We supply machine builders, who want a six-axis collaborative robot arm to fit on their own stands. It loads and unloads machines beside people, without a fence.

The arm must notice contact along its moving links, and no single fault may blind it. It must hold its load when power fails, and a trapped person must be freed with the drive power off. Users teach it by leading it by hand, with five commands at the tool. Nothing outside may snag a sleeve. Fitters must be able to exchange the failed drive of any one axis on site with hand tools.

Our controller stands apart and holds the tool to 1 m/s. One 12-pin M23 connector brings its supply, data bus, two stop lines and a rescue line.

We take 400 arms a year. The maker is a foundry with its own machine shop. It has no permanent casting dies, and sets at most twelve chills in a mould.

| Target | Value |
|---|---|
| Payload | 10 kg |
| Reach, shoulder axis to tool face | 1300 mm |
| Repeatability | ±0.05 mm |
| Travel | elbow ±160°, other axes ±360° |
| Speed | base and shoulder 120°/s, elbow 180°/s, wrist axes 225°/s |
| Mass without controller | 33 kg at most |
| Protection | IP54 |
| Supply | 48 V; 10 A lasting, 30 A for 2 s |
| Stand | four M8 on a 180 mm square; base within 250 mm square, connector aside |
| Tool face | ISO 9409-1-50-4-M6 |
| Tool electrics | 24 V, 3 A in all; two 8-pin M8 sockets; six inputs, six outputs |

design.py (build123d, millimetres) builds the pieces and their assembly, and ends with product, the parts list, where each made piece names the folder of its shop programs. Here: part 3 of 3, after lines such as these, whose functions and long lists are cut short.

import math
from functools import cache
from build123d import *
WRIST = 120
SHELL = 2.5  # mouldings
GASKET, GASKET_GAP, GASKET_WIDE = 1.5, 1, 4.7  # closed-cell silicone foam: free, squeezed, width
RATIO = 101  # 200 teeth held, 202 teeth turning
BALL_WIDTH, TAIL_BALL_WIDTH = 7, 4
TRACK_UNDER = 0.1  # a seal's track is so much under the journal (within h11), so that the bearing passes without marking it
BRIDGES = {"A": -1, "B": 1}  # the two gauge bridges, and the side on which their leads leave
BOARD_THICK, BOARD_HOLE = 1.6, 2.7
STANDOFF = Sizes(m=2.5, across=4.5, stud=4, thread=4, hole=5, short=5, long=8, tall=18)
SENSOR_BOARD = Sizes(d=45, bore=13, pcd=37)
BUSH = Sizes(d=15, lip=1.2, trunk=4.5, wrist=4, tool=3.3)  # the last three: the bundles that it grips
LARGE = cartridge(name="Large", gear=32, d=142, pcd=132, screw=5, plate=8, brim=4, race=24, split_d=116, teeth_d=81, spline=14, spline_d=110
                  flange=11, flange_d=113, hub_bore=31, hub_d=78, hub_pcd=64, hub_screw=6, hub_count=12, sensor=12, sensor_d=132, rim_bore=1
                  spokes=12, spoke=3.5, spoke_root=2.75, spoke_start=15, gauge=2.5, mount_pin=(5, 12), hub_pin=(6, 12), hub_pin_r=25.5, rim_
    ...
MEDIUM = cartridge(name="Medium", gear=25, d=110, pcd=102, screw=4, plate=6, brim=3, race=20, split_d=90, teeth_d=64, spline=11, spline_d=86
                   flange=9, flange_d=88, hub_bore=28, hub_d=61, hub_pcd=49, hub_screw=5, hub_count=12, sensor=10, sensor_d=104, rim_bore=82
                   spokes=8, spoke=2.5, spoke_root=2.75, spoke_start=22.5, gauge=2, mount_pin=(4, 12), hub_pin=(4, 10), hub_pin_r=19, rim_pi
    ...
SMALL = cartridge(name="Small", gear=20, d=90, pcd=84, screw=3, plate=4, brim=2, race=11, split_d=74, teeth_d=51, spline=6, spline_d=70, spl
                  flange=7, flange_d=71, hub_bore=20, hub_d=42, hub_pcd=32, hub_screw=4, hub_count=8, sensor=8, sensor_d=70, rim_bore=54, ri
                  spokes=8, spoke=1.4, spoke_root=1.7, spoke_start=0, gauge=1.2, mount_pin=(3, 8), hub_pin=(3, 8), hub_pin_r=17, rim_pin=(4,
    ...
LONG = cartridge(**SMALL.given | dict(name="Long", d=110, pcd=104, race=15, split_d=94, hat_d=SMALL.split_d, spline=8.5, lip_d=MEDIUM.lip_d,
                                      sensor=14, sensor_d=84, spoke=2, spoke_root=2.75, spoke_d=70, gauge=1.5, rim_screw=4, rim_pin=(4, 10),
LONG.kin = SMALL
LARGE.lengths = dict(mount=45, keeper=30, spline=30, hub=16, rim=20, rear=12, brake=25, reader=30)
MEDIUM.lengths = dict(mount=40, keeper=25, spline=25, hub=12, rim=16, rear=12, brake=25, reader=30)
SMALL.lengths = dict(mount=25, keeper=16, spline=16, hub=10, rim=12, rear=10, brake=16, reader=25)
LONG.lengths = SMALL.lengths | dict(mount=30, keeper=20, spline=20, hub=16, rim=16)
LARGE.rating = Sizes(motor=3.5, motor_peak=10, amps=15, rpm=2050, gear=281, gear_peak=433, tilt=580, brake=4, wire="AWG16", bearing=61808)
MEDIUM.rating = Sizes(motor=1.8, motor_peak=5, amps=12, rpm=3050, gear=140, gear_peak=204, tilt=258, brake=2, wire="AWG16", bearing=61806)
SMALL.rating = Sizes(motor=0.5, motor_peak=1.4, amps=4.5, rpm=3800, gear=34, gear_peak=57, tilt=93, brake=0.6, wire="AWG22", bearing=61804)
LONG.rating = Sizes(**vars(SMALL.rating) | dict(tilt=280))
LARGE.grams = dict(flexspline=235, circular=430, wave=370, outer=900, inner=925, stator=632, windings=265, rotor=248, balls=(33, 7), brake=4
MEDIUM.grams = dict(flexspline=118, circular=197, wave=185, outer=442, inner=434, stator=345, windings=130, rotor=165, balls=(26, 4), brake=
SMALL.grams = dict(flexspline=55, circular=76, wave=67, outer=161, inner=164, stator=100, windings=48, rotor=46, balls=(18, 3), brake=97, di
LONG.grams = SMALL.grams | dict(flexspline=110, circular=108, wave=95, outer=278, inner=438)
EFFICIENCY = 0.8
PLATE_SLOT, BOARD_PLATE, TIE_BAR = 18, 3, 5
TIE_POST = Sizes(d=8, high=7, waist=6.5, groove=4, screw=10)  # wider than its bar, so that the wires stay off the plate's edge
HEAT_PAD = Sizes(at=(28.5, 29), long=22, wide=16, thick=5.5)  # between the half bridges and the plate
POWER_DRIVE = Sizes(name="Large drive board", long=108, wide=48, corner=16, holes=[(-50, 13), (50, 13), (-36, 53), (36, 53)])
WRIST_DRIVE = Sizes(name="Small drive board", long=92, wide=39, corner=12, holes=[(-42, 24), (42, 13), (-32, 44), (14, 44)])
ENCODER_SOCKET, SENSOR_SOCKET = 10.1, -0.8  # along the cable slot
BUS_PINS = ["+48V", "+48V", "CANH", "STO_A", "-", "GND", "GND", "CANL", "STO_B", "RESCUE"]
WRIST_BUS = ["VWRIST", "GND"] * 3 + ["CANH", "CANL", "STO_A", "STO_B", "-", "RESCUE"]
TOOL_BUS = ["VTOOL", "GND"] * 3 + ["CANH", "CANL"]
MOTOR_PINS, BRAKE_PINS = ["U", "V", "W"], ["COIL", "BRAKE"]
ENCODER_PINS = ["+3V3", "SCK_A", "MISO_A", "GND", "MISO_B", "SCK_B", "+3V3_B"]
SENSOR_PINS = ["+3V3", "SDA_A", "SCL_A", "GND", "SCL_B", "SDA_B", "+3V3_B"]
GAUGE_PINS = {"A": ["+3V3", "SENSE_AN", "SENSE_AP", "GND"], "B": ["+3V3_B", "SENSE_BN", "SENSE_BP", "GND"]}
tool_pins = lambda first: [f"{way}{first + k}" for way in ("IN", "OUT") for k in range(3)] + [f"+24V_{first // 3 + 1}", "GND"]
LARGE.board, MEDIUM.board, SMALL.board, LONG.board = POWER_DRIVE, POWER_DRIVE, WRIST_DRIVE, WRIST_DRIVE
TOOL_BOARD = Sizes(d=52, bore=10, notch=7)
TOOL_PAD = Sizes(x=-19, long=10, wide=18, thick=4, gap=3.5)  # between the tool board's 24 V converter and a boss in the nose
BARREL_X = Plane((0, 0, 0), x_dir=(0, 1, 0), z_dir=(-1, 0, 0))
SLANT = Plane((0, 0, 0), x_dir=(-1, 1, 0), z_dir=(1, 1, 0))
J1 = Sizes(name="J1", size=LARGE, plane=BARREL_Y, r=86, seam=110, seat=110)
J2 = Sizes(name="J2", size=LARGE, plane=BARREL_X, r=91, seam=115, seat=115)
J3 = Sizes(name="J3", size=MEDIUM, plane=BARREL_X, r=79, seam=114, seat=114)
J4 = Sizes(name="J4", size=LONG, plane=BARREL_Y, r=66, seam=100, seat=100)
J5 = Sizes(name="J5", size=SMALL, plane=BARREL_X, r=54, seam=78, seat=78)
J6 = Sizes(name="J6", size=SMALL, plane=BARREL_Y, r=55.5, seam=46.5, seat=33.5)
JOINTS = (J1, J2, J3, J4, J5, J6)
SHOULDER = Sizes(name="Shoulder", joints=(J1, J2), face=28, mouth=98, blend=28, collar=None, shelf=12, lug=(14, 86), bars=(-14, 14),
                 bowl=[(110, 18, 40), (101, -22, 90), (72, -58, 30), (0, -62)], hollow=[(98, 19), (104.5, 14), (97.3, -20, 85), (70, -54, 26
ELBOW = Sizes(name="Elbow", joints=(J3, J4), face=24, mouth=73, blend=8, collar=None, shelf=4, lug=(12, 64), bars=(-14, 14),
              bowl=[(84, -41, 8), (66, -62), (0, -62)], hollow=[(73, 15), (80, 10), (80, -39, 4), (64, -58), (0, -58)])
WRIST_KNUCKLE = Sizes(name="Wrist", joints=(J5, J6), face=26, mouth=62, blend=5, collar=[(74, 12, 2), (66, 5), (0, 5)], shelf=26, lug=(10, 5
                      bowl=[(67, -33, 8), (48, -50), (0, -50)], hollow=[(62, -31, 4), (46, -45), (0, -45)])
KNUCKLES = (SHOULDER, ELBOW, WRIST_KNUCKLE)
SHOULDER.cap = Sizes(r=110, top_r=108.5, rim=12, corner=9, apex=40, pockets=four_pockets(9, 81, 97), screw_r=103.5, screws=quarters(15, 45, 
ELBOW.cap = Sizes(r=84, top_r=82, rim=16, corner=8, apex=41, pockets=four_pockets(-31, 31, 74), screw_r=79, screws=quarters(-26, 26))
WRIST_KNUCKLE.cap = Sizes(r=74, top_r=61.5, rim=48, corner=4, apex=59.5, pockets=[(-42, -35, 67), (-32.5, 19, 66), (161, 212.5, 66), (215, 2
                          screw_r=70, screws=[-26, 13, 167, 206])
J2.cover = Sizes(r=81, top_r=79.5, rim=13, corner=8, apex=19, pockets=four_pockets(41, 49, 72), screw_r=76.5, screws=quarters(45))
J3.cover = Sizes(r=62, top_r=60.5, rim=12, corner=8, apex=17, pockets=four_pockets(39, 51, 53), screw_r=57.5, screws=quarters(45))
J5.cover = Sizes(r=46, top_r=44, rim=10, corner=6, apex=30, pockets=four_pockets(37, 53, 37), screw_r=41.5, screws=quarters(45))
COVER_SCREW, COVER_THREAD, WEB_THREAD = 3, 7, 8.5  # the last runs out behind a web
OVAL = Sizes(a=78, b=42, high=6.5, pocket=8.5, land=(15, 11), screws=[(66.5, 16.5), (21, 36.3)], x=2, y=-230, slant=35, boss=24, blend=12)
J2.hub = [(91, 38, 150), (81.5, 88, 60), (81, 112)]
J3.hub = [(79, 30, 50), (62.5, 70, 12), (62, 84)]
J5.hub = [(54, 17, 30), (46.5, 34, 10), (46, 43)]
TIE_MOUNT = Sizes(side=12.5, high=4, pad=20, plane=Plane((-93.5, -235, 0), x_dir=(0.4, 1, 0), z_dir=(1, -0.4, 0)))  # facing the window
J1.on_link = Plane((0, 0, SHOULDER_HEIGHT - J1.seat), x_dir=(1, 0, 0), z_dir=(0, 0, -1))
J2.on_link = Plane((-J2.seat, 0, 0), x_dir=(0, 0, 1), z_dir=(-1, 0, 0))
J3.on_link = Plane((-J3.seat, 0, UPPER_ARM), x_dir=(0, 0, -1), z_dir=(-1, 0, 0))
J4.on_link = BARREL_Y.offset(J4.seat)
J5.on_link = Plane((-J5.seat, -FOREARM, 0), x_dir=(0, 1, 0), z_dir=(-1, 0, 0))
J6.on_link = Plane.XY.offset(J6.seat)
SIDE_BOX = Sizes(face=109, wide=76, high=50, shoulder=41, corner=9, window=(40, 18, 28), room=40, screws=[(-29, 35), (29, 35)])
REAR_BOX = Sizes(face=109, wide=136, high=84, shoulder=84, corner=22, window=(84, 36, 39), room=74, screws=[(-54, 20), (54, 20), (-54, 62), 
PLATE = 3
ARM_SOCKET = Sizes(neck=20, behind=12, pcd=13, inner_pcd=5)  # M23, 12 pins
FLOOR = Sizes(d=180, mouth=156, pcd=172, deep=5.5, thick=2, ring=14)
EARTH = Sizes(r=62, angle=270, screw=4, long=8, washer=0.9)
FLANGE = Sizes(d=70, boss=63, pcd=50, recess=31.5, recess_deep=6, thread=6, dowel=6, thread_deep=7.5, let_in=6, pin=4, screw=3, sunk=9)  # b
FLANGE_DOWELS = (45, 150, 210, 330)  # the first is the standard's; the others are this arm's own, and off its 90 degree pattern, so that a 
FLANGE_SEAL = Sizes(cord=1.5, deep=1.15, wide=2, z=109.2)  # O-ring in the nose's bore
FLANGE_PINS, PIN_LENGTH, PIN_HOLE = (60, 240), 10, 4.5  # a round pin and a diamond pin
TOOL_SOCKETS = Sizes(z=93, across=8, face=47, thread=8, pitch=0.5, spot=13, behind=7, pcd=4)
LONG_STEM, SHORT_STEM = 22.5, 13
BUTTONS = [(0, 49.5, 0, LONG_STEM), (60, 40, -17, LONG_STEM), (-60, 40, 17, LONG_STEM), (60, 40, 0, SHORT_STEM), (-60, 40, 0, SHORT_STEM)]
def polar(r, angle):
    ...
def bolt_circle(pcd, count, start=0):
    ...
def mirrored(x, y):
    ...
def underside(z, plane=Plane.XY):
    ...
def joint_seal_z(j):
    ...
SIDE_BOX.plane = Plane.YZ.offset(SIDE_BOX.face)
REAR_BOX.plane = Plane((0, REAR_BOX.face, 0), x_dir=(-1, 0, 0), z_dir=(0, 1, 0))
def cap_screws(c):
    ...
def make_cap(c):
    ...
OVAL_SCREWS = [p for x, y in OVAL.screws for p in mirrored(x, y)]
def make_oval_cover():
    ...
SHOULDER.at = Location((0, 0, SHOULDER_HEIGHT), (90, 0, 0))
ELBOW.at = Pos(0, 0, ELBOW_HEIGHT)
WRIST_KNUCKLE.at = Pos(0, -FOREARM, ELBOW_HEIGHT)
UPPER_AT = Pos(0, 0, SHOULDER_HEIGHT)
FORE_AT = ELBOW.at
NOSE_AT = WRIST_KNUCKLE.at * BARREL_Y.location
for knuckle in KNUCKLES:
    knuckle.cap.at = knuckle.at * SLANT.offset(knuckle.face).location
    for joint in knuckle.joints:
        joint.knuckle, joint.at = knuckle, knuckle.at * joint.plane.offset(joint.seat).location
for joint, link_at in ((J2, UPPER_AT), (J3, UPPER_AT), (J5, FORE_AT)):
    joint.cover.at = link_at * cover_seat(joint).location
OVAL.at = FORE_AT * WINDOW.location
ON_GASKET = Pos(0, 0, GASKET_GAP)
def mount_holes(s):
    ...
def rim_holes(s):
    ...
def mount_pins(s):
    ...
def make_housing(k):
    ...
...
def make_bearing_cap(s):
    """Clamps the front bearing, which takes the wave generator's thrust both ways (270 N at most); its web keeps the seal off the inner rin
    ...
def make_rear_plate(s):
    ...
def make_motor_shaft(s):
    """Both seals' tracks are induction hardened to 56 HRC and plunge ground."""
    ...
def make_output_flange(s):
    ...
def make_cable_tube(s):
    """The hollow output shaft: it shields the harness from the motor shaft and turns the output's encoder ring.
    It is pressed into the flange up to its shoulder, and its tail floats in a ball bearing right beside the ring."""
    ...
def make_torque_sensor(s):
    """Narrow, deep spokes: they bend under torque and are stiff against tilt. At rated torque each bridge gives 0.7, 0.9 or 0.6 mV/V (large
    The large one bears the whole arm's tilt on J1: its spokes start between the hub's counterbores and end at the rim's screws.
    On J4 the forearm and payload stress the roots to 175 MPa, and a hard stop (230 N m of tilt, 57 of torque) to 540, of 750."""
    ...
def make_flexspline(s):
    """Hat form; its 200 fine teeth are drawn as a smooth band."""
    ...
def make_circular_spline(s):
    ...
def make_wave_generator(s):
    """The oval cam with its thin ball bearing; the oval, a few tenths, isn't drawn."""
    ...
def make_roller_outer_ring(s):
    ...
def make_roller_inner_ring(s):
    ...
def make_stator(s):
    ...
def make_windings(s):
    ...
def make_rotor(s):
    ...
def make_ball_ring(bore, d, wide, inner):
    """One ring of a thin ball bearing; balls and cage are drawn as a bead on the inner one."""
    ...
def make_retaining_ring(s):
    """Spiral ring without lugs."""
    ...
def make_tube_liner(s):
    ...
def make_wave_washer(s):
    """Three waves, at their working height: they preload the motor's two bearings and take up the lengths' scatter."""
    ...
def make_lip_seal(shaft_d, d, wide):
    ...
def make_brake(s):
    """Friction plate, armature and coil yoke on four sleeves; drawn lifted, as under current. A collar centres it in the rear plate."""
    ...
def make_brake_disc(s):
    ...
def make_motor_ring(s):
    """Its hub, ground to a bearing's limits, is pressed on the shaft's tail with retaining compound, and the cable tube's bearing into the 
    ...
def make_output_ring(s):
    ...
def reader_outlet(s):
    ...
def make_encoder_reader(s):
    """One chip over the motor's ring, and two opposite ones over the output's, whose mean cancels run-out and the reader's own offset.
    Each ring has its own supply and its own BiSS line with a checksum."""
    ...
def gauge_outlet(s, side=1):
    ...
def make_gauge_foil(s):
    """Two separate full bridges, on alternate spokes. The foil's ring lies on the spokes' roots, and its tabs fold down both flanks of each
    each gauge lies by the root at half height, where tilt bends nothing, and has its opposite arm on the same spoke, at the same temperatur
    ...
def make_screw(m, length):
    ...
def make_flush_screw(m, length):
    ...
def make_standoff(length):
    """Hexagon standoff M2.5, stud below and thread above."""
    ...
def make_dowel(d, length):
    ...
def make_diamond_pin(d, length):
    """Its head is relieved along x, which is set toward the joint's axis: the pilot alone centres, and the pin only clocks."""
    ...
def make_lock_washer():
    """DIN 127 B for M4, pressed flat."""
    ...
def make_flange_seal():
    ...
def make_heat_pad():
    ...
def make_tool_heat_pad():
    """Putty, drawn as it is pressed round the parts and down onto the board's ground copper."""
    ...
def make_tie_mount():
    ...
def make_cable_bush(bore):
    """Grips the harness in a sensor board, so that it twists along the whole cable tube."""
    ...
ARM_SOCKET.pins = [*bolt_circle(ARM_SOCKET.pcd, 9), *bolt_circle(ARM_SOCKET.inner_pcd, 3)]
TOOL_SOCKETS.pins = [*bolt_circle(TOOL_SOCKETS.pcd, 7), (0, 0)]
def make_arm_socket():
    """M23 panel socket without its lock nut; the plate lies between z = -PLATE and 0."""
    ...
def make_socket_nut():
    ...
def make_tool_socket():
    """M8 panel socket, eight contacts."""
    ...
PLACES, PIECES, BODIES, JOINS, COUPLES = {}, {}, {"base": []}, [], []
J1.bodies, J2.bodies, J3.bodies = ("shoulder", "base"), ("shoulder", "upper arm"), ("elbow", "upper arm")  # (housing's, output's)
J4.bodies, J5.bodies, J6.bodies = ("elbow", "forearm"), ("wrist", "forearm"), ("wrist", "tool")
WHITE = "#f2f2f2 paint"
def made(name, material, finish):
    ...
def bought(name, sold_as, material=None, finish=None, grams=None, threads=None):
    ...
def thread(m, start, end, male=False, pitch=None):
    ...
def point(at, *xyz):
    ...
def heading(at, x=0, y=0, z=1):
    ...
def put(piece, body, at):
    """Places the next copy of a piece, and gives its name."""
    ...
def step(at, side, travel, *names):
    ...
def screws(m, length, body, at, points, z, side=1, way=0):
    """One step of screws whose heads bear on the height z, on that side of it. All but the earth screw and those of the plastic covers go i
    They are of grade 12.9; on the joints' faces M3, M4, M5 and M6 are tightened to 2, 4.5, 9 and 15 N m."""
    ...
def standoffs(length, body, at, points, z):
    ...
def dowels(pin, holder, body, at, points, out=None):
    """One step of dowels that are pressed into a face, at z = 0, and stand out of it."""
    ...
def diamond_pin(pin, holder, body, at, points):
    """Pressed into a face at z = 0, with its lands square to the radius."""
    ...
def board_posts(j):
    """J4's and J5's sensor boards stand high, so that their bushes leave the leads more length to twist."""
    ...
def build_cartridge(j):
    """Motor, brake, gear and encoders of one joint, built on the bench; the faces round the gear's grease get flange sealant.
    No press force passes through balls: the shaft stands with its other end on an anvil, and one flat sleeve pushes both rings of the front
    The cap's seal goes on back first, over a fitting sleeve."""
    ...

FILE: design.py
def mount_cartridge(j):
    """The cartridge goes into its barrel; then come the torque sensor and its board. Dowels clock each face, so that a joint keeps its zero."""
    s, at, (fixed, output), c = j.size, j.at, j.bodies, j.copies
    top, bundle = s.link_z + board_posts(j) + BOARD_THICK, BUSH.tool if j is J6 else BUSH.wrist if s.kin is SMALL else BUSH.trunk
    c.sensor_board = put(made("Sensor board", "FR4", "green"), output, at * Pos(0, 0, top - BOARD_THICK))
    bush = bought(f"Cable bush {bundle} mm", f"slit cable bush {SENSOR_BOARD.bore} x {bundle} for a {BOARD_THICK} mm panel", "silicone", "black rubber")
    c.bush = put(bush, output, at * Pos(0, 0, top - BOARD_THICK))
    steps = [dowels(s.mount_pin, j.knuckle.housing, fixed, at, mount_pins(s)), step(at, 1, 90, f"@{j.name} cartridge"), screws(s.screw, s.lengths["mount"], fixed, at, mount_holes(s), s.spline_z),
             step(at, 1, 15, f"@{j.name} sensor"), screws(s.hub_screw, s.lengths["hub"], output, at, hub_holes(s), s.link_z - sunk(s.hub_screw)[1]),
             standoffs(board_posts(j), output, at, POST_HOLES, s.link_z), step(at, 1, 10, c.sensor_board), step(at, 1, 8, c.bush)]
    if j is J6:
        TOOL_BOARD.at = at * Pos(0, 0, top + STANDOFF.long)
        steps += [standoffs(STANDOFF.long, output, at, POST_HOLES, top), step(at, 1, 10, put(made("Tool board", "FR4", "green"), output, TOOL_BOARD.at))]
        top += STANDOFF.long + BOARD_THICK
    return steps + [screws(STANDOFF.m, 5, output, at, POST_HOLES, top)]


def build_knuckle(k):
    """A housing with its two cartridges and their drive boards."""
    body = k.name.lower()
    k.shelf_at = k.at * SLANT.offset(k.shelf).location
    k.housing = put(made(f"{k.name} housing", "aluminium A356", WHITE), body, k.at)
    k.plate = put(made(f"{k.name} board plate", "aluminium 5052-H32", "aluminium"), body, k.shelf_at)
    groups, steps = [g for j in k.joints for g in build_cartridge(j)], [{"put": [k.housing]}]
    for j in k.joints:
        steps += mount_cartridge(j)
    steps += [step(k.shelf_at, 1, 40, k.plate), screws(COVER_SCREW, 8, body, k.shelf_at, mirrored(*k.lug), BOARD_PLATE)]
    k.posts = [put(made("Tie post", "acetal (POM)", "white plastic"), body, k.shelf_at * Pos(x, y, BOARD_PLATE)) for x, y in tie_posts(k)]
    steps += [step(k.shelf_at, 1, 10, *k.posts), screws(STANDOFF.m, TIE_POST.screw, body, k.shelf_at, tie_posts(k), BOARD_PLATE + TIE_POST.high)]
    for j, turn in board_sides(k):
        board, j.board_at = j.size.board, k.shelf_at * Rot(0, 0, turn) * Pos(0, 0, BOARD_PLATE + STANDOFF.short)
        j.copies.board = put(made(board.name, "FR4", "green"), body, j.board_at)
        pad = bought("Heat pad", f"thermal gap pad {HEAT_PAD.long} x {HEAT_PAD.wide} x {HEAT_PAD.thick}, 3 W/mK, self-adhesive", "silicone", "blue rubber")
        pad = put(pad, body, j.board_at * Pos(*HEAT_PAD.at, -STANDOFF.short))
        JOINS.append([pad, k.plate, "glue"])  # by its own tacky face
        steps += [standoffs(STANDOFF.short, body, j.board_at, board.holes, -STANDOFF.short), step(j.board_at, 1, 30, pad), step(j.board_at, 1, 30, j.copies.board),
                  screws(STANDOFF.m, 5, body, j.board_at, board.holes, BOARD_THICK)]
    return groups + [{"group": body, "steps": steps}]


def seal_link(j, link):
    s = MEDIUM if j is J4 else j.size
    seal = put(bought(f"{s.name} joint seal", f"shaft seal {s.d} x {s.lip_d} x {s.lip_width}, NBR", "rubber NBR", "black rubber", s.grams["seals"][2]), j.bodies[1], j.at * Pos(0, 0, joint_seal_z(j)))
    JOINS.append([seal, link, "press"])
    return step(j.at, -1, 15, seal)


def rim_screws(j):
    s = j.size
    return screws(s.rim_screw, s.lengths["rim"], j.bodies[1], j.at, rim_holes(s), s.link_z + s.link, way=2 * OVAL.a if j is J4 else 0)


def lay_gasket(name, body, at):
    return step(at, 1, 50, put(made(f"{name} gasket", "foam", "light grey rubber"), body, at))  # soft closed-cell silicone foam


def close(name, c, body):
    """A gasket, its cap or cover, and their screws, which are only nipped up: the foam pushes back with less than 25 N on each.
    These screws go in dry, with a nylon patch on the thread: liquid thread locker cracks PC-ABS."""
    cover = put(made(name, "PC-ABS", "#f2f2f2 plastic"), body, c.at * ON_GASKET)
    return [lay_gasket(name, body, c.at), step(c.at, 1, 60, cover), screws(COVER_SCREW, 8, body, c.at, OVAL_SCREWS if c is OVAL else cap_screws(c), GASKET_GAP + SHELL)]

EARTH.at = J1.at * Pos(*polar(EARTH.r, EARTH.angle), LARGE.link_z + LARGE.link)
TIE_MOUNT.at = FORE_AT * TIE_MOUNT.plane.location
for joint in (J2, J3):  # between two of the sensor's screws, toward the tube
    joint.mount_at = UPPER_AT * joint.on_link.location * Pos(head_seat_r(joint) - TIE_MOUNT.side / 2 - 0.5, 0, joint.size.link_z + joint.size.link)
ARM_SOCKET.at = REAR_BOX.plane.location * Pos(0, REAR_BOX.window[2], PLATE)


def build_arm():
    base = put(made("Base", "aluminium A356", WHITE), "base", Location())  # all castings are A356-T6
    upper = put(made("Upper arm", "aluminium A356", WHITE), "upper arm", UPPER_AT)
    fore = put(made("Forearm", "aluminium A356", WHITE), "forearm", FORE_AT)
    nose = put(made("Nose", "aluminium A356", WHITE), "tool", NOSE_AT)
    order = [g for k in KNUCKLES for g in build_knuckle(k)]

    socket_plate = put(made("Socket plate", "aluminium 5052-H32", WHITE), "base", REAR_BOX.plane.location)
    socket = put(bought("Arm socket", "circular connector M23, 12 pins, panel, 8 A a contact, earth 20 A, IP67", "brass", "nickel", 45,
                        [thread(ARM_SOCKET.neck, (0, 0, 0), (0, 0, -ARM_SOCKET.behind), True, 1.5)]), "base", ARM_SOCKET.at)
    nut = put(bought("Socket nut", "lock nut M20 x 1.5", "brass", "nickel", 5, [thread(ARM_SOCKET.neck, (0, 0, 0), (0, 0, 3), pitch=1.5)]), "base", ARM_SOCKET.at * underside(-PLATE).location)
    bought("Tool socket", "circular connector M8 A, 8 pins, panel, front mount, 30 V, 1.5 A", "brass", "nickel", 4,
           [thread(TOOL_SOCKETS.thread, (0, 0, 0), (0, 0, -TOOL_SOCKETS.behind), True, TOOL_SOCKETS.pitch)])
    mount = put(bought("Tie mount", f"cable tie mount {TIE_MOUNT.side} x {TIE_MOUNT.side}, for bonding", "PA6", "white plastic"), "forearm", TIE_MOUNT.at)
    J2.mount, J3.mount = (put("Tie mount", "upper arm", j.mount_at) for j in (J2, J3))
    JOINS.extend([[mount, fore, "glue"], [J2.mount, upper, "glue"], [J3.mount, upper, "glue"]])
    pad = bought("Tool heat pad", f"thermal gap pad {TOOL_PAD.wide} x {TOOL_PAD.long} x {TOOL_PAD.thick}, 6 W/mK, putty-soft, self-adhesive", "silicone", "blue rubber")
    pad = put(pad, "tool", NOSE_AT * Pos(TOOL_PAD.x, 0, HEAT_BOSS_Z - TOOL_PAD.gap))
    JOINS.append([pad, nose, "glue"])  # by its own tacky face
    in_rebate = Pos(0, 0, -GASKET_GAP)
    order += [{"group": "socket plate", "steps": [{"put": [socket_plate]}, step(ARM_SOCKET.at, 1, 20, socket), step(ARM_SOCKET.at, -1, 20, nut)]},
              {"group": "upper arm", "steps": [{"put": [upper]}, seal_link(J2, upper), seal_link(J3, upper), *[step(j.mount_at, 1, 40, j.mount) for j in (J2, J3)]]},
              {"group": "forearm", "steps": [{"put": [fore]}, seal_link(J4, fore), seal_link(J5, fore), step(TIE_MOUNT.at, 1, 130, mount)]},
              {"group": "nose", "steps": [{"put": [nose]}, seal_link(J6, nose), step(NOSE_AT, -1, 60, pad),
                                          *[step(NOSE_AT * seat.location, 1, 12, put("Tool socket", "tool", NOSE_AT * seat.location)) for seat in SOCKET_SEATS]]}]

    order += [{"put": [base]}, seal_link(J1, base), step(J1.at, -1, 110, "@shoulder"), rim_screws(J1),
              step(J2.at, 1, 110, "@upper arm"), rim_screws(J2), step(J3.at, -1, 90, "@elbow"), rim_screws(J3),
              step(J4.at, 1, 70, "@forearm"), rim_screws(J4), step(J5.at, -1, 70, "@wrist"), rim_screws(J5), step(J6.at, 1, 70, "@nose"), rim_screws(J6),
              lay_gasket("Socket plate", "base", REAR_BOX.plane.location * in_rebate),
              step(ARM_SOCKET.at, 1, 30, "@socket plate"), screws(COVER_SCREW, 8, "base", REAR_BOX.plane.location, REAR_BOX.screws, PLATE),
              step(EARTH.at, 1, 10, put(bought("Earth washer", "spring lock washer M4, DIN 127 B, 4.1 x 7.6 x 0.9", "zinc steel", "zinc steel"), "base", EARTH.at)),
              screws(EARTH.screw, EARTH.long, "base", EARTH.at, [(0, 0)], EARTH.washer)]

    for seat, (*_, stem) in zip(BUTTON_SEATS, BUTTONS):
        button = put(made("Long button" if stem == LONG_STEM else "Short button", "silicone", "#f2f2f2 plastic"), "tool", NOSE_AT * seat.location)
        JOINS.append([button, nose, "snap"])
        order.append(step(NOSE_AT * seat.location, 1, 30, button))
    round_at, diamond_at = on_flange(FLANGE_PINS)
    pin = put(bought("Flange pin", f"ISO2338 {FLANGE.pin}x{PIN_LENGTH}"), "tool", NOSE_AT * Pos(*round_at, FLANGE_FLOOR + PIN_HOLE - 0.5 - PIN_LENGTH))
    JOINS.append([pin, nose, "press"])
    order += [step(NOSE_AT, 1, 15, pin), diamond_pin((FLANGE.pin, PIN_LENGTH), nose, "tool", NOSE_AT * Pos(0, 0, FLANGE_FLOOR), [diamond_at])]
    o_ring = put(bought("Flange O-ring", f"O-ring {FLANGE.d} x {FLANGE_SEAL.cord}, NBR", "rubber NBR", "black rubber"), "tool", NOSE_AT * Pos(0, 0, FLANGE_SEAL.z + FLANGE_SEAL.wide / 2))
    order += [step(NOSE_AT, 1, 15, o_ring), step(NOSE_AT, 1, 15, put(made("Tool flange", "aluminium 7075-T6", "#dedee0 anodised aluminium"), "tool", NOSE_AT)),
              screws(FLANGE.screw, 10, "tool", NOSE_AT, on_flange(FLANGE_DOWELS), WRIST - FLANGE.sunk)]

    side_at, floor_at = SIDE_BOX.plane.location, underside(FLOOR.deep).location
    flush = bought("Flush screw M3x8", "ISO10642 M3x8", finish="bright steel")
    order += [lay_gasket("Side plate", "base", side_at * in_rebate), lay_gasket("Floor plate", "base", floor_at * in_rebate),
              step(side_at, 1, 10, put(made("Side plate", "aluminium 5052-H32", WHITE), "base", side_at)),
              step(side_at, 1, 12, *[put(flush, "base", side_at * Pos(x, y, PLATE)) for x, y in SIDE_BOX.screws]),
              step(floor_at, 1, 15, put(made("Floor plate", "aluminium 5052-H32", "aluminium"), "base", floor_at)),
              screws(COVER_SCREW, 8, "base", floor_at, bolt_circle(FLOOR.pcd, 4, 45), FLOOR.thick)]
    for name, c, body in (("Shoulder cap", SHOULDER.cap, "shoulder"), ("Shoulder hub cover", J2.cover, "upper arm"), ("Elbow hub cover", J3.cover, "upper arm"),
                          ("Elbow cap", ELBOW.cap, "elbow"), ("Oval cover", OVAL, "forearm"), ("Wrist hub cover", J5.cover, "forearm"), ("Wrist cap", WRIST_KNUCKLE.cap, "wrist")):
        order += close(name, c, body)
    return order


def copies(piece, shape):
    return [at * shape for at in PLACES[piece]]


# ================================================================ wiring
# Rails: 48 V from the controller's cabinet through the arm socket. The trunk is two AWG20 a pole up to the elbow, and passes each drive board ahead of its fuse;
#   the cabinet's electronic breaker guards it: 10 A without end, 30 A for 2 s. The controller holds the tool to 1 m/s, so no two axes give rated torque at top speed:
#   lifting 10 kg at full reach takes 250 N m at 0.77 rad/s, about 6 A, and brakes, logic and gripper take 3 A.
#   Through J4 and J5 it is three AWG26 a pole, behind 6.3 A on J4's board: J5, J6 and the gripper take 5.8 A at most.
#   Each drive board has a fuse of its own (15 A or 7 A, slow) and one of 0.5 A for its brake, and makes 12 V, and from that one 3.3 V for each of its two processors.
#   J6's board feeds the tool board through 2 A and three AWG30 a pole. That makes its own 3.3 V, and a switched 24 V: 1.5 A to each tool socket, switched off at 1.8 A, behind a fuse of 2.5 A.
#   Braking energy flows back to the cabinet's resistor. A drive that is cut off from it shorts its motor's windings at 58 V and drops its brake.
# Each joint: the motor on three half bridges (J3), the brake between two switches (J4), the encoders on J5, the torque sensor's board on J6.
#   A thermistor watches the bridges, and the windings' heat is reckoned from their current.
# Force and speed have two channels. A: gauge bridge A and the motor's ring, read by the controller. B: bridge B and the output's ring, read by the monitor.
#   The two compare each millisecond, and either alone takes the torque off and drops the brake.
# Stop: the cabinet holds STO_A and STO_B at 24 V. Either one alone takes the torque off and drops the brake, through parts of its own (category 3);
#   each drive reads both back, and at every start the cabinet drops them in turn to try them.
# Rescue: while its hold-to-run button is pressed, the cabinet's battery, or a hand box on the arm socket, puts 48 V, 1 A at most, on RESCUE. That feeds logic and brakes only:
#   the one joint that is chosen over the bus lifts its brake, with the drive rail dead and both stop channels open. Its monitor drops the brake again above 10 degrees a second.
# Twist: from liner to bush J4, J5 and J6 have 111, 99 and 86 mm for 360 degrees, which is 82, 92 and 85% of what their thickest wires bear.
TRUNK_AMPS, WRIST_AMPS, TOOL_AMPS = 10, 6.3, 2
COLOURS = {"+48V": "red", "VWRIST": "red", "VTOOL": "red", "COIL": "red", "+24V_1": "red", "+24V_2": "red", "+3V3": "orange", "GND": "black", "CANH": "yellow", "CANL": "green",
           "STO_A": "violet", "STO_B": "grey", "U": "brown", "V": "black", "W": "grey", "BRAKE": "blue", "RESCUE": "pink", "+3V3_B": "brown",
           "SDA_A": "blue", "SDA_B": "blue", "SCK_A": "yellow", "SCK_B": "yellow", "MISO_A": "green", "MISO_B": "green", "SENSE_AP": "green", "SENSE_BP": "green"}
# free lengths of each harness's stretches, in the order of its runs
LENGTHS = {
    "Base": [75, 46, 85], "Upper arm": [70, 485, 58], "Shoulder bridge": [90], "Elbow bridge": [90], "Wrist bridge": [90], "Tool socket 1": [55], "Tool socket 2": [55],
    "J1 lead": [85, 55, 210, 20, 80], "J2 lead": [85, 55, 215, 20, 80], "J3 lead": [85, 55, 195, 20, 80], "J4 lead": [85, 55, 181, 20, 31, 28, 31],
    "J5 lead": [90, 60, 159, 20, 420, 35, 28, 31], "J6 lead": [75, 45, 122, 20, 41],
    "J1 motor": [110], "J1 brake": [110], "J1 encoder": [80], "J1 gauges A": [45], "J1 gauges B": [45],
    "J2 motor": [115], "J2 brake": [115], "J2 encoder": [85], "J2 gauges A": [45], "J2 gauges B": [45],
    "J3 motor": [110], "J3 brake": [105], "J3 encoder": [80], "J3 gauges A": [30], "J3 gauges B": [30],
    "J4 motor": [115], "J4 brake": [105], "J4 encoder": [85], "J4 gauges A": [33], "J4 gauges B": [33],
    "J5 motor": [115], "J5 brake": [120], "J5 encoder": [85], "J5 gauges A": [33], "J5 gauges B": [33],
    "J6 motor": [75], "J6 brake": [85], "J6 encoder": [45], "J6 gauges A": [20], "J6 gauges B": [20],
}
# (from where the axes meet, along the plate's slot): the side of its post on which each joint's harness is tied
J1.tie, J2.tie, J3.tie, J4.tie, J5.tie, J6.tie = -21.5, 21.5, 21.5, -22.3, 28.3, 15.3
# The trunk parts behind each joint, at a plug pair under the nearest cover; x runs along the pair, away from the joint.
PAIR_PLACE = (-5, 26, 17)  # from the middle of the sensor's face
for joint, link_at in ((J1, Rot(0, 0, 90)), (J2, UPPER_AT), (J3, UPPER_AT)):
    joint.pair_at = link_at * joint.on_link.offset(joint.size.link_z).location * Pos(*PAIR_PLACE)
J4.pair_at = FORE_AT * Pos(-42, -209) * Rot(0, 0, 217)
J5.pair_at = J4.pair_at * Rot(0, 0, 180)
# J5's lead passes the slot in its hub, so the forearm has two flat pairs: (kind, pins, height)
FLAT_PLUGS = {"supply": ("JST PA 6", ["VWRIST"] * 3 + ["GND"] * 3, -4), "signals": ("PicoBlade 5", ["STO_A", "CANH", "CANL", "STO_B", "RESCUE"], 9)}


def wire(net, start, end, size, amps=0.05):
    return [net, start, end, f"{size} {COLOURS.get(net, 'white')}", amps]


def pin_to_pin(nets, start, end, size, amps=0.05):
    return [wire(net, f"{start}.{pin}", f"{end}.{pin}", size, amps) for pin, net in enumerate(nets, 1)]


def pins_of(end, nets):
    return [(net, f"{end}.{pin}") for pin, net in enumerate(nets, 1) if net != "-"]


def bus_wires(start, end, amps=TRUNK_AMPS / 2, gauge="AWG20", signals="AWG28"):
    """Supply, data pair, stop channels and rescue line between two lists of pins; amps is the share of one supply wire."""
    size = lambda net: (f"{gauge} PTFE flex", round(amps, 2)) if net in ("+48V", "VWRIST", "VTOOL", "GND") else (f"{signals} PTFE flex", 0.5 if net == "RESCUE" else 0.05)
    return [wire(net, a, b, *size(net)) for (net, a), (_, b) in zip(sorted(start), sorted(end))]


def harness(name, after, ends, runs, wires, holds=None):
    """A run is (from, points on the way, to, cover)."""
    lengths = LENGTHS.get(name, [0] * len(runs))
    laid = [{"via": [start, length, *points, end], **({"cover": cover[0]} if cover else {})} for (start, points, end, *cover), length in zip(runs, lengths)]
    return {"name": name, "after": after, "ends": ends, "holds": holds or {}, "runs": laid, "wires": wires}


def with_data_cable(h):
    """Where no joint wrings the trunk, its data pair is a jacketed cable."""
    data = [(net, a.split("."), b.split(".")) for net, a, b, *_ in h["wires"] if net.startswith("CAN")]
    pair = {"kind": "2x0.08 twisted pair", "from": data[0][1][0], "to": data[0][2][0], "cores": [[net, a[1], b[1], COLOURS[net], 0.05] for net, a, b in data]}
    return h | {"wires": [w for w in h["wires"] if not w[0].startswith("CAN")], "cables": [pair]}


def leads(copy, at, xyz, side, pitch, row=(0, 1, 0), by="lead"):
    return {"on": copy, "by": by, "at": point(at, *xyz), "out": heading(at, z=side), "row": heading(at, *row), "pitch": pitch}


def contacts(copy, at, socket, by):
    return {"on": copy, "by": by, "at": point(at, 0, 0, -socket.behind), "out": heading(at, z=-1),
            "pins": {str(pin): point(at, x, y, -socket.behind) for pin, (x, y) in enumerate(socket.pins, 1)}}


def drive_socket(j, ref, **more):
    return {"board": j.copies.board, "ref": ref, **more}


def unit_leads(j):
    """Motor, brake, encoder and gauge leads: each of the first three goes through the plate's slot and turns down into its socket."""
    s, c, over = j.size, j.copies, lambda *xyz: point(j.board_at, *xyz)
    motor_x, brake_x, encoder_x = {J4: (50, 38, 32), J5: (47, 42, 24), J6: (20, 8, 2)}.get(j, (52, 38, 32))
    side = round(Vector(heading(j.at, 0, 1, 0)).dot(Vector(heading(j.board_at, 0, 1, 0))))
    coil = (*polar(s.brake_d / 2 - 4, 70 * side), s.reader_z)
    foil_r, board_z = gauge_outlet(s)[1], s.link_z + board_posts(j)
    return [harness(f"{j.name} motor", c.board, {"motor": leads(c.windings, j.at, (s.lead_r, 0, s.brake_z - 1), -1, 0.3 * s.outlet + 0.2), "drive": drive_socket(j, "J3", fitted_in_place=True)},
                    [("motor", [over(motor_x, 2, -6), over(motor_x, 0, 22), over((motor_x + 29.5) / 2, 7, 31)], "drive", "twisted")],
                    pin_to_pin(MOTOR_PINS, "motor", "drive", f"{s.rating.wire} PTFE", s.rating.amps)),
            harness(f"{j.name} brake", c.board, {"coil": leads(c.brake, j.at, coil, -1, 1.2, (1, 0, 0)), "drive": drive_socket(j, "J4")},
                    [("coil", [point(j.at, *coil[:2], s.reader_z - 12), over(brake_x, 6, -6), over(brake_x, 6, 8), over((brake_x + 19) / 2, 7, 18), over(19, 12, 18)], "drive", "twisted")],
                    pin_to_pin(BRAKE_PINS, "coil", "drive", "AWG24 PTFE", 0.2)),
            harness(f"{j.name} encoder", c.board, {"reader": leads(c.reader, j.at, reader_outlet(s), -1, 1), "drive": drive_socket(j, "J5", keyed="by a marker sleeve")},
                    [("reader", [over(encoder_x, 2, -6), over((encoder_x + ENCODER_SOCKET) / 2, 5, 10), over(ENCODER_SOCKET, 10, 16)], "drive", "twisted")],
                    pin_to_pin(ENCODER_PINS, "reader", "drive", "AWG28 PTFE")),
            *[harness(f"{j.name} gauges {bridge}", c.sensor_board,
                      {"foil": leads(c.foil, j.at, gauge_outlet(s, way), 1, 1.5, (way, 0, 0), "solder"), "pads": {"board": c.sensor_board, "ref": f"J{ref}"}},
                      [("foil", [point(j.at, 0, way * foil_r, board_z + 3.3), point(j.at, 0, way * 22, board_z + 7.3)], "pads")], pin_to_pin(GAUGE_PINS[bridge], "foil", "pads", "AWG32 PTFE", 0.01))
              for ref, (bridge, way) in enumerate(BRIDGES.items(), 2)]]


def joint_lead(j, ends, runs, wires, holds=None):
    """The harness that crosses a joint: from the drive board over a tie, along the cable tube to the bush, and on to the sensor board and the given ends.
    It is threaded, pinned and tested with its knuckle on the bench. Its fine PTFE wires lie loose in the tube, where they bear most twist;
    CANH and CANL are twisted together without a jacket, and drawn side by side"""
    s, c, over = j.size, j.copies, lambda *xyz: point(j.board_at, *xyz)
    board_z, tie_x = s.link_z + board_posts(j), j.tie if j.plane is BARREL_X else -j.tie
    post = min(zip(j.knuckle.bars, j.knuckle.posts), key=lambda bar: abs(bar[0] - j.tie))[1]
    past_encoder = [point(j.at, 20, 0, s.ring_z - 14)] if j is J5 else []  # clear of J6's rings
    return harness(f"{j.name} lead", c.board,
                   {"bus": drive_socket(j, "J7" if j is J6 else "J1", fitted_in_place=True, keyed="by a marker sleeve"), "torque": drive_socket(j, "J6", fitted_in_place=True, keyed="by a marker sleeve"),
                    "sensor": {"board": c.sensor_board, "ref": "J1", "after": c.bush}} | ends,
                   [("bus", [over(-13, 20 if j is J6 else 13, 31), over((tie_x - 14) / 2, 6, 35), over(tie_x, 0, 20)], "tie"),
                    ("torque", [over(SENSOR_SOCKET, 11, 16), over(tie_x, 1, 12)], "tie"),
                    ("tie", [*past_encoder, point(j.at, 1, 0, s.ring_z - 7), point(j.at, 0, 0, s.ring_z + 10), point(j.at, 0, 0, s.sensor_z)], "bush"),
                    ("bush", [point(j.at, -4, 0, board_z + 7.5)], "sensor"), *runs],
                   pin_to_pin(SENSOR_PINS, "sensor", "torque", "AWG30 PTFE flex") + wires,
                   {"tie": {"tie": post, "at": point(j.knuckle.shelf_at, j.tie, 0, BOARD_PLATE + TIE_POST.high / 2), "along": heading(j.board_at)},
                    "bush": {"by": c.bush, "at": point(j.at, 0, 0, board_z + BOARD_THICK / 2), "along": heading(j.at)}} | (holds or {}))


def inline_plug(j, side, mates, after, kind="Micro-Fit 2x5", z=0):
    """One half of a plug pair; side is -1 for the joint's half."""
    row = (0, 0, 1) if z else (0, 1, 0)
    return {"by": kind, "body": j.bodies[1], "at": point(j.pair_at, 0, 0, z), "out": heading(j.pair_at, side, 0, 0), "row": heading(j.pair_at, *row), "mates": mates, "after": after}


def tie_on(mount, at):
    return {"tie": mount, "at": point(at, 0, 0, TIE_MOUNT.high + 2.4), "along": heading(at, -1, 0, 0)}


def hub_lead(j, mates, after):
    way = [point(j.pair_at, *p) for p in ((2, -26, 0), (-10, -23, 3), (-24, -13, 2), (-21, -2, 0))]
    return joint_lead(j, {"plug": inline_plug(j, -1, mates, after)}, [("bush", way, "plug", "braid")], bus_wires(pins_of("bus", BUS_PINS), pins_of("plug", BUS_PINS)))


def forearm_lead(j, other, runs, holds):
    ends = {name: inline_plug(j, -1, f"{other.name} lead.{name}", "@wrist", kind, z) for name, (kind, _, z) in FLAT_PLUGS.items()}
    pins = [pin for name, (_, nets, _) in FLAT_PLUGS.items() for pin in pins_of(name, nets)]
    return joint_lead(j, ends, runs + [("fork", [], name) for name in ends], bus_wires(pins_of("bus", WRIST_BUS), pins, WRIST_AMPS / 3, "AWG26"),
                      holds | {"fork": {"at": point(j.pair_at, -30, 0, 0), "along": heading(j.pair_at, 1, 0, 0)}})


def trunk():
    """From the arm socket to the wrist. No hand reaches the middle of a link, so the trunk lies there loose, in a braid."""
    earth = f"Screw M{EARTH.screw}x{EARTH.long}-1"
    base = harness("Base", "Socket nut-1",
                   {"socket": contacts("Arm socket-1", ARM_SOCKET.at, ARM_SOCKET, "solder"), "plug": inline_plug(J1, 1, "J1 lead.plug", earth),
                    "earth": {"on": earth, "by": f"ring M{EARTH.screw}", "at": point(EARTH.at, 0, 0, 0), "out": heading(J1.at, *polar(-1, EARTH.angle), 0), "row": heading(J1.at), "after": earth}},
                   [("plug", [], "fork", "braid"), ("fork", [], "socket", "braid"), ("fork", [[-16, 25, 42], [-14, 30, 58]], "earth")],
                   [*bus_wires(pins_of("socket", BUS_PINS), pins_of("plug", BUS_PINS)), ["PE", "socket.12", "earth.1", "1.5 mm2 green-yellow"]],
                   {"fork": {"at": [0, 55, 39], "along": [0, 1, 0]}})
    way = [point(UPPER_AT, x, 0, z) for x, z in ((-205, 90), (-175, 170), (-155, 300), (-165, 430), (-183, 485))]
    upper = harness("Upper arm", J3.mount, {j.name: inline_plug(j, 1, f"{j.name} lead.plug", "@elbow") | {"fitted_in_place": j is J3} for j in (J2, J3)},
                    [("J2", [], "J2 tie", "braid"), ("J2 tie", way, "J3 tie", "braid"), ("J3 tie", [], "J3", "braid")],
                    bus_wires(pins_of("J2", BUS_PINS), pins_of("J3", BUS_PINS)), {f"{j.name} tie": tie_on(j.mount, j.mount_at) for j in (J2, J3)})
    way = [point(FORE_AT, x, y, 0) for x, y in ((-143, -614), (-140, -598), (-128, -586), (-113, -581), (-107, -572), (-103, -540), (-101, -440), (-112, -330))]
    bridges = [harness(f"{k.name} bridge", k.joints[1].copies.board, {end: drive_socket(j, "J2", keyed="by a marker sleeve") for end, j in zip(("in", "out"), k.joints)},
                       [("in", [point(j.board_at, -24, 14, 30) for j in k.joints], "out", "twisted")], bus_wires(pins_of("in", BUS_PINS), pins_of("out", BUS_PINS))) for k in KNUCKLES]
    return [with_data_cable(base), with_data_cable(upper), *bridges, hub_lead(J1, "Base.plug", earth), *[hub_lead(j, f"Upper arm.{j.name}", "@elbow") for j in (J2, J3)],
            forearm_lead(J4, J5, [("bush", [], "fork", "braid")], {}),
            forearm_lead(J5, J4, [("bush", way, "wall", "braid"), ("wall", [], "fork", "braid")], {"wall": tie_on("Tie mount-1", TIE_MOUNT.at) | {"after": "@wrist"}})]


def harnesses():
    tool_ends, pigtails = {"tool": {"board": "Tool board-1", "ref": "J1", "fitted_in_place": True}}, []
    for k, (seat, side) in enumerate(zip(SOCKET_SEATS, (-1, 1))):
        ends = {"socket": contacts(f"Tool socket-{k + 1}", NOSE_AT * seat.location, TOOL_SOCKETS, "lead"), "board": {"board": "Tool board-1", "ref": f"J{3 - k}", "keyed": "each on its socket's side", "fitted_in_place": True}}
        way = [point(TOOL_BOARD.at, x, side * y, z) for x, y, z in ((-29, 10.5, 8), (-20, 13.5, 10), (-10, 12, 14), (-5, 9, 18))]
        pigtails.append(harness(f"Tool socket {k + 1}", "@nose", ends, [("socket", way, "board")], [wire(net, f"socket.{pin}", f"board.{pin}", "AWG26 PTFE", 1.5 if pin > 6 else 0.2)
                                                                                              for pin, net in enumerate(tool_pins(4 - 3 * k), 1)]))
    tool = joint_lead(J6, tool_ends, [("bush", [point(TOOL_BOARD.at, 0, 0, 10), point(TOOL_BOARD.at, 4.5, 0, 18)], "tool")],
                      bus_wires(pins_of("bus", TOOL_BUS), pins_of("tool", TOOL_BUS), TOOL_AMPS / 3, "AWG30", "AWG30"))
    return [*trunk(), tool, *pigtails, *[h for j in JOINTS for h in unit_leads(j)]]


if __name__ == "__main__":
    order = build_arm()
    assembly = Compound(children=[
        *copies("Base", make_base()),  # Base
        *copies("Side plate", make_box_plate(SIDE_BOX)),  # Side plate
        *copies("Socket plate", make_box_plate(REAR_BOX)),  # Socket plate
        *copies("Floor plate", make_floor_plate()),  # Floor plate
        *copies("Arm socket", make_arm_socket()),  # Arm socket
        *copies("Socket nut", make_socket_nut()),  # Socket nut
        *copies("Shoulder housing", make_housing(SHOULDER)),  # Shoulder housing
        *copies("Shoulder cap", make_cap(SHOULDER.cap)),  # Shoulder cap
        *copies("Shoulder cap gasket", make_gasket(SHOULDER.cap)),  # Shoulder cap gasket
        *copies("Shoulder board plate", make_board_plate(SHOULDER)),  # Shoulder board plate
        *copies("Elbow housing", make_housing(ELBOW)),  # Elbow housing
        *copies("Elbow cap", make_cap(ELBOW.cap)),  # Elbow cap
        *copies("Elbow cap gasket", make_gasket(ELBOW.cap)),  # Elbow cap gasket
        *copies("Elbow board plate", make_board_plate(ELBOW)),  # Elbow board plate
        *copies("Wrist housing", make_housing(WRIST_KNUCKLE)),  # Wrist housing
        *copies("Wrist cap", make_cap(WRIST_KNUCKLE.cap)),  # Wrist cap
        *copies("Wrist cap gasket", make_gasket(WRIST_KNUCKLE.cap)),  # Wrist cap gasket
        *copies("Wrist board plate", make_board_plate(WRIST_KNUCKLE)),  # Wrist board plate
        *copies("Upper arm", make_upper_arm()),  # Upper arm
        *copies("Forearm", make_forearm()),  # Forearm
        *copies("Shoulder hub cover", make_cap(J2.cover)),  # Shoulder hub cover
        *copies("Shoulder hub cover gasket", make_gasket(J2.cover)),  # Shoulder hub cover gasket
        *copies("Elbow hub cover", make_cap(J3.cover)),  # Elbow hub cover
        *copies("Elbow hub cover gasket", make_gasket(J3.cover)),  # Elbow hub cover gasket
        *copies("Wrist hub cover", make_cap(J5.cover)),  # Wrist hub cover
        *copies("Wrist hub cover gasket", make_gasket(J5.cover)),  # Wrist hub cover gasket
        *copies("Oval cover", make_oval_cover()),  # Oval cover
        *copies("Oval cover gasket", make_gasket(OVAL)),  # Oval cover gasket
        *copies("Nose", make_nose()),  # Nose
        *copies("Tool flange", make_tool_flange()),  # Tool flange
        *copies("Flange pin", make_dowel(FLANGE.pin, PIN_LENGTH)),  # Flange pin
        *copies("Long button", make_button(LONG_STEM)),  # Long button
        *copies("Short button", make_button(SHORT_STEM)),  # Short button
        *copies("Tool socket", make_tool_socket()),  # Tool socket
        *copies("Large motor carrier", make_motor_carrier(LARGE)),  # Large motor carrier
        *copies("Large rear plate", make_rear_plate(LARGE)),  # Large rear plate
        *copies("Large motor shaft", make_motor_shaft(LARGE)),  # Large motor shaft
        *copies("Large output flange", make_output_flange(LARGE)),  # Large output flange
        *copies("Large cable tube", make_cable_tube(LARGE)),  # Large cable tube
        *copies("Large torque sensor", make_torque_sensor(LARGE)),  # Large torque sensor
        *copies("Large gauge foil", make_gauge_foil(LARGE)),  # Large gauge foil
        *copies("Large stator", make_stator(LARGE)),  # Large stator
        *copies("Large windings", make_windings(LARGE)),  # Large windings
        *copies("Large rotor", make_rotor(LARGE)),  # Large rotor
        *copies("Large flexspline", make_flexspline(LARGE)),  # Large flexspline
        *copies("Large circular spline", make_circular_spline(LARGE)),  # Large circular spline
        *copies("Large wave generator", make_wave_generator(LARGE)),  # Large wave generator
        *copies("Large brake", make_brake(LARGE)),  # Large brake
        *copies("Large brake disc", make_brake_disc(LARGE)),  # Large brake disc
        *copies("Large encoder reader", make_encoder_reader(LARGE)),  # Large encoder reader
        *copies("Large crossed roller outer ring", make_roller_outer_ring(LARGE)),  # Large crossed roller outer ring
        *copies("Large crossed roller inner ring", make_roller_inner_ring(LARGE)),  # Large crossed roller inner ring
        *copies("Large motor encoder ring", make_motor_ring(LARGE)),  # Large motor encoder ring
        *copies("Large output encoder ring", make_output_ring(LARGE)),  # Large output encoder ring
        *copies("Large bearing inner ring", make_ball_ring(LARGE.journal, LARGE.ball_d, BALL_WIDTH, inner=True)),  # Large bearing inner ring
        *copies("Large bearing outer ring", make_ball_ring(LARGE.journal, LARGE.ball_d, BALL_WIDTH, inner=False)),  # Large bearing outer ring
        *copies("Large bearing cap", make_bearing_cap(LARGE)),  # Large bearing cap
        *copies("Large retaining ring", make_retaining_ring(LARGE)),  # Large retaining ring
        *copies("Large tube bearing inner ring", make_ball_ring(LARGE.tube_seat, LARGE.tail, TAIL_BALL_WIDTH, inner=True)),  # Large tube bearing inner ring
        *copies("Large tube bearing outer ring", make_ball_ring(LARGE.tube_seat, LARGE.tail, TAIL_BALL_WIDTH, inner=False)),  # Large tube bearing outer ring
        *copies("Large tube liner", make_tube_liner(LARGE)),  # Large tube liner
        *copies("Large shaft seal", make_lip_seal(LARGE.journal - TRACK_UNDER, LARGE.seal_d, LARGE.seal_width)),  # Large shaft seal
        *copies("Large flange seal", make_lip_seal(LARGE.nose, LARGE.nose_seal_d, LARGE.seal_width)),  # Large flange seal
        *copies("Large joint seal", make_lip_seal(LARGE.d, LARGE.lip_d, LARGE.lip_width)),  # Large joint seal
        *copies("Medium motor carrier", make_motor_carrier(MEDIUM)),  # Medium motor carrier
        *copies("Medium rear plate", make_rear_plate(MEDIUM)),  # Medium rear plate
        *copies("Medium motor shaft", make_motor_shaft(MEDIUM)),  # Medium motor shaft
        *copies("Medium output flange", make_output_flange(MEDIUM)),  # Medium output flange
        *copies("Medium cable tube", make_cable_tube(MEDIUM)),  # Medium cable tube
        *copies("Medium torque sensor", make_torque_sensor(MEDIUM)),  # Medium torque sensor
        *copies("Medium gauge foil", make_gauge_foil(MEDIUM)),  # Medium gauge foil
        *copies("Medium stator", make_stator(MEDIUM)),  # Medium stator
        *copies("Medium windings", make_windings(MEDIUM)),  # Medium windings
        *copies("Medium rotor", make_rotor(MEDIUM)),  # Medium rotor
        *copies("Medium flexspline", make_flexspline(MEDIUM)),  # Medium flexspline
        *copies("Medium circular spline", make_circular_spline(MEDIUM)),  # Medium circular spline
        *copies("Medium wave generator", make_wave_generator(MEDIUM)),  # Medium wave generator
        *copies("Medium brake", make_brake(MEDIUM)),  # Medium brake
        *copies("Medium brake disc", make_brake_disc(MEDIUM)),  # Medium brake disc
        *copies("Medium encoder reader", make_encoder_reader(MEDIUM)),  # Medium encoder reader

        *copies("Medium crossed roller outer ring", make_roller_outer_ring(MEDIUM)),  # Medium crossed roller outer ring
        *copies("Medium crossed roller inner ring", make_roller_inner_ring(MEDIUM)),  # Medium crossed roller inner ring
        *copies("Medium motor encoder ring", make_motor_ring(MEDIUM)),  # Medium motor encoder ring
        *copies("Medium output encoder ring", make_output_ring(MEDIUM)),  # Medium output encoder ring
        *copies("Medium bearing inner ring", make_ball_ring(MEDIUM.journal, MEDIUM.ball_d, BALL_WIDTH, inner=True)),  # Medium bearing inner ring
        *copies("Medium bearing outer ring", make_ball_ring(MEDIUM.journal, MEDIUM.ball_d, BALL_WIDTH, inner=False)),  # Medium bearing outer ring
        *copies("Medium bearing cap", make_bearing_cap(MEDIUM)),  # Medium bearing cap
        *copies("Medium retaining ring", make_retaining_ring(MEDIUM)),  # Medium retaining ring
        *copies("Medium tube bearing inner ring", make_ball_ring(MEDIUM.tube_seat, MEDIUM.tail, TAIL_BALL_WIDTH, inner=True)),  # Medium tube bearing inner ring
        *copies("Medium tube bearing outer ring", make_ball_ring(MEDIUM.tube_seat, MEDIUM.tail, TAIL_BALL_WIDTH, inner=False)),  # Medium tube bearing outer ring
        *copies("Medium tube liner", make_tube_liner(MEDIUM)),  # Medium tube liner
        *copies("Medium shaft seal", make_lip_seal(MEDIUM.journal - TRACK_UNDER, MEDIUM.seal_d, MEDIUM.seal_width)),  # Medium shaft seal
        *copies("Medium flange seal", make_lip_seal(MEDIUM.nose, MEDIUM.nose_seal_d, MEDIUM.seal_width)),  # Medium flange seal
        *copies("Medium joint seal", make_lip_seal(MEDIUM.d, MEDIUM.lip_d, MEDIUM.lip_width)),  # Medium joint seal
        *copies("Small motor carrier", make_motor_carrier(SMALL)),  # Small motor carrier
        *copies("Small rear plate", make_rear_plate(SMALL)),  # Small rear plate
        *copies("Small motor shaft", make_motor_shaft(SMALL)),  # Small motor shaft
        *copies("Small output flange", make_output_flange(SMALL)),  # Small output flange
        *copies("Small cable tube", make_cable_tube(SMALL)),  # Small cable tube
        *copies("Small torque sensor", make_torque_sensor(SMALL)),  # Small torque sensor
        *copies("Small gauge foil", make_gauge_foil(SMALL)),  # Small gauge foil
        *copies("Small stator", make_stator(SMALL)),  # Small stator
        *copies("Small windings", make_windings(SMALL)),  # Small windings
        *copies("Small rotor", make_rotor(SMALL)),  # Small rotor
        *copies("Small flexspline", make_flexspline(SMALL)),  # Small flexspline
        *copies("Small circular spline", make_circular_spline(SMALL)),  # Small circular spline
        *copies("Small wave generator", make_wave_generator(SMALL)),  # Small wave generator
        *copies("Small brake", make_brake(SMALL)),  # Small brake
        *copies("Small brake disc", make_brake_disc(SMALL)),  # Small brake disc
        *copies("Small encoder reader", make_encoder_reader(SMALL)),  # Small encoder reader
        *copies("Small crossed roller outer ring", make_roller_outer_ring(SMALL)),  # Small crossed roller outer ring
        *copies("Small crossed roller inner ring", make_roller_inner_ring(SMALL)),  # Small crossed roller inner ring
        *copies("Small motor encoder ring", make_motor_ring(SMALL)),  # Small motor encoder ring
        *copies("Small output encoder ring", make_output_ring(SMALL)),  # Small output encoder ring
        *copies("Small bearing inner ring", make_ball_ring(SMALL.journal, SMALL.ball_d, BALL_WIDTH, inner=True)),  # Small bearing inner ring
        *copies("Small bearing outer ring", make_ball_ring(SMALL.journal, SMALL.ball_d, BALL_WIDTH, inner=False)),  # Small bearing outer ring
        *copies("Small bearing cap", make_bearing_cap(SMALL)),  # Small bearing cap
        *copies("Small retaining ring", make_retaining_ring(SMALL)),  # Small retaining ring
        *copies("Small tube bearing inner ring", make_ball_ring(SMALL.tube_seat, SMALL.tail, TAIL_BALL_WIDTH, inner=True)),  # Small tube bearing inner ring
        *copies("Small tube bearing outer ring", make_ball_ring(SMALL.tube_seat, SMALL.tail, TAIL_BALL_WIDTH, inner=False)),  # Small tube bearing outer ring
        *copies("Small tube liner", make_tube_liner(SMALL)),  # Small tube liner
        *copies("Small shaft seal", make_lip_seal(SMALL.journal - TRACK_UNDER, SMALL.seal_d, SMALL.seal_width)),  # Small shaft seal
        *copies("Small flange seal", make_lip_seal(SMALL.nose, SMALL.nose_seal_d, SMALL.seal_width)),  # Small flange seal
        *copies("Small joint seal", make_lip_seal(SMALL.d, SMALL.lip_d, SMALL.lip_width)),  # Small joint seal
        *copies("Long motor carrier", make_motor_carrier(LONG)),  # Long motor carrier
        *copies("Long motor shaft", make_motor_shaft(LONG)),  # Long motor shaft
        *copies("Long torque sensor", make_torque_sensor(LONG)),  # Long torque sensor
        *copies("Long gauge foil", make_gauge_foil(LONG)),  # Long gauge foil
        *copies("Long cable tube", make_cable_tube(LONG)),  # Long cable tube
        *copies("Long flexspline", make_flexspline(LONG)),  # Long flexspline
        *copies("Long circular spline", make_circular_spline(LONG)),  # Long circular spline
        *copies("Long wave generator", make_wave_generator(LONG)),  # Long wave generator
        *copies("Long crossed roller outer ring", make_roller_outer_ring(LONG)),  # Long crossed roller outer ring
        *copies("Long crossed roller inner ring", make_roller_inner_ring(LONG)),  # Long crossed roller inner ring
        *copies("Large drive board", make_drive_board(POWER_DRIVE)),  # Large drive board
        *copies("Small drive board", make_drive_board(WRIST_DRIVE)),  # Small drive board
        *copies("Sensor board", make_sensor_board()),  # Sensor board
        *copies("Tool board", make_tool_board()),  # Tool board
        *copies("Standoff 5 mm", make_standoff(STANDOFF.short)),  # Standoff 5 mm
        *copies("Standoff 8 mm", make_standoff(STANDOFF.long)),  # Standoff 8 mm
        *copies("Standoff 18 mm", make_standoff(STANDOFF.tall)),  # Standoff 18 mm
        *copies("Cable bush 4.5 mm", make_cable_bush(BUSH.trunk)),  # Cable bush 4.5 mm
        *copies("Cable bush 4 mm", make_cable_bush(BUSH.wrist)),  # Cable bush 4 mm
        *copies("Cable bush 3.3 mm", make_cable_bush(BUSH.tool)),  # Cable bush 3.3 mm
        *copies("Large wave washer", make_wave_washer(LARGE)),  # Large wave washer
        *copies("Medium wave washer", make_wave_washer(MEDIUM)),  # Medium wave washer
        *copies("Small wave washer", make_wave_washer(SMALL)),  # Small wave washer
        *copies("Side plate gasket", make_box_gasket(SIDE_BOX)),  # Side plate gasket
        *copies("Socket plate gasket", make_box_gasket(REAR_BOX)),  # Socket plate gasket
        *copies("Floor plate gasket", make_floor_gasket()),  # Floor plate gasket
        *copies("Flange O-ring", make_flange_seal()),  # Flange O-ring
        *copies("Heat pad", make_heat_pad()),  # Heat pad
        *copies("Tool heat pad", make_tool_heat_pad()),  # Tool heat pad
        *copies("Tie mount", make_tie_mount()),  # Tie mount
        *copies("Tie post", make_tie_post()),  # Tie post
        *copies("Dowel 2.5x6", make_dowel(2.5, 6)),  # Dowel 2.5x6
        *copies("Dowel 3x8", make_dowel(3, 8)),  # Dowel 3x8
        *copies("Dowel 4x12", make_dowel(4, 12)),  # Dowel 4x12
        *copies("Dowel 5x12", make_dowel(5, 12)),  # Dowel 5x12
        *copies("Diamond pin 3x8", make_diamond_pin(3, 8)),  # Diamond pin 3x8
        *copies("Diamond pin 4x10", make_diamond_pin(4, 10)),  # Diamond pin 4x10
        *copies("Diamond pin 6x12", make_diamond_pin(6, 12)),  # Diamond pin 6x12
        *copies("Diamond pin 8x12", make_diamond_pin(8, 12)),  # Diamond pin 8x12
        *copies("Flush screw M3x8", make_flush_screw(3, 8)),  # Flush screw M3x8
        *copies("Earth washer", make_lock_washer()),  # Earth washer
        *copies("Screw M2.5x5", make_screw(2.5, 5)),  # Screw M2.5x5
        *copies("Screw M2.5x8", make_screw(2.5, 8)),  # Screw M2.5x8
        *copies("Screw M2.5x10", make_screw(2.5, 10)),  # Screw M2.5x10
        *copies("Screw M2.5x16", make_screw(2.5, 16)),  # Screw M2.5x16
        *copies("Screw M2.5x25", make_screw(2.5, 25)),  # Screw M2.5x25
        *copies("Screw M3x8", make_screw(3, 8)),  # Screw M3x8
        *copies("Screw M3x10", make_screw(3, 10)),  # Screw M3x10
        *copies("Screw M3x12", make_screw(3, 12)),  # Screw M3x12
        *copies("Screw M3x16", make_screw(3, 16)),  # Screw M3x16
        *copies("Screw M3x20", make_screw(3, 20)),  # Screw M3x20
        *copies("Screw M3x25", make_screw(3, 25)),  # Screw M3x25
        *copies("Screw M3x30", make_screw(3, 30)),  # Screw M3x30
        *copies("Screw M4x8", make_screw(4, 8)),  # Screw M4x8
        *copies("Screw M4x10", make_screw(4, 10)),  # Screw M4x10
        *copies("Screw M4x16", make_screw(4, 16)),  # Screw M4x16
        *copies("Screw M4x25", make_screw(4, 25)),  # Screw M4x25
        *copies("Screw M4x40", make_screw(4, 40)),  # Screw M4x40
        *copies("Screw M5x12", make_screw(5, 12)),  # Screw M5x12
        *copies("Screw M5x16", make_screw(5, 16)),  # Screw M5x16
        *copies("Screw M5x30", make_screw(5, 30)),  # Screw M5x30
        *copies("Screw M5x45", make_screw(5, 45)),  # Screw M5x45
        *copies("Screw M6x16", make_screw(6, 16)),  # Screw M6x16
        *copies("Screw M6x20", make_screw(6, 20)),  # Screw M6x20
    ])

    # (range from the pose as drawn, degrees a second); the elbow is drawn bent by 90 of its 160 degrees
    motion = {J1: ([-360, 360], 120), J2: ([-360, 360], 120), J3: ([-250, 70], 180), J4: ([-360, 360], 225), J5: ([-360, 360], 225), J6: ([-360, 360], 225)}
    chain = ["base", "shoulder", "upper arm", "elbow", "forearm", "wrist", "tool"]
    pose = lambda *angles: {j.name: angle for j, angle in zip(JOINTS, angles)}
    product = {
        "name": "Six-axis collaborative robot arm, 10 kg, 1300 mm",
        "yearly": 400,
        "pieces": PIECES,
        "bodies": BODIES,
        "joins": JOINS,
        "joints": [{"name": j.name, "type": "hinge", "on": on, "moves": moves, "at": point(j.at, 0, 0, j.size.race_z), "axis": heading(j.at, z=1 if moves == j.bodies[1] else -1),
                    "range": motion[j][0]} for j, on, moves in zip(JOINTS, chain, chain[1:])]
                  + [{"name": f"{j.name} rotor", "type": "hinge", "on": j.bodies[0], "moves": f"{j.name} rotor", "at": point(j.at, 0, 0, 0), "axis": heading(j.at)} for j in JOINTS],
        "couples": COUPLES,
        "drives": [{"joint": j.name, "by": [j.copies.stator, j.copies.rotor], "speed": motion[j][1], "brake": True,
                    "rated": min(j.size.rating.gear, int(j.size.rating.motor * RATIO * EFFICIENCY)),
                    "peak": min(j.size.rating.gear_peak, int(j.size.rating.motor_peak * RATIO * EFFICIENCY))} for j in JOINTS],
        "tools": [{"on": "Tool flange-1", "at": point(NOSE_AT, 0, 0, WRIST), "payload_kg": 10}],
        "harnesses": harnesses(),
        "order": order,
        "show": [{"move": pose(-40, -15, -5, 0, 80, 0), "seconds": 1.2},
                 {"move": pose(-40, -35, 10, 0, 45, 90), "seconds": 0.9},
                 {"move": pose(-40, -10, -20, 0, 100, 90), "seconds": 0.9},
                 {"move": pose(70, -25, -35, 90, 45, -90), "seconds": 1.7},
                 {"move": pose(70, -25, -35, 90, 45, 290), "seconds": 2.6},
                 {"move": pose(0, 0, 0, 0, 0, 0), "seconds": 2}],
        "carries": [{"on": ["Tool flange-1"], "newtons": 98}],
        "stands": False,
        "mounted": ["Base-1"],
        "spec": {"grams": 33000, "volts": 48, "ip": 54, "mates": [["Tool flange-1", "PCD 50"], ["Base-1", "holes 180"]]},
    }
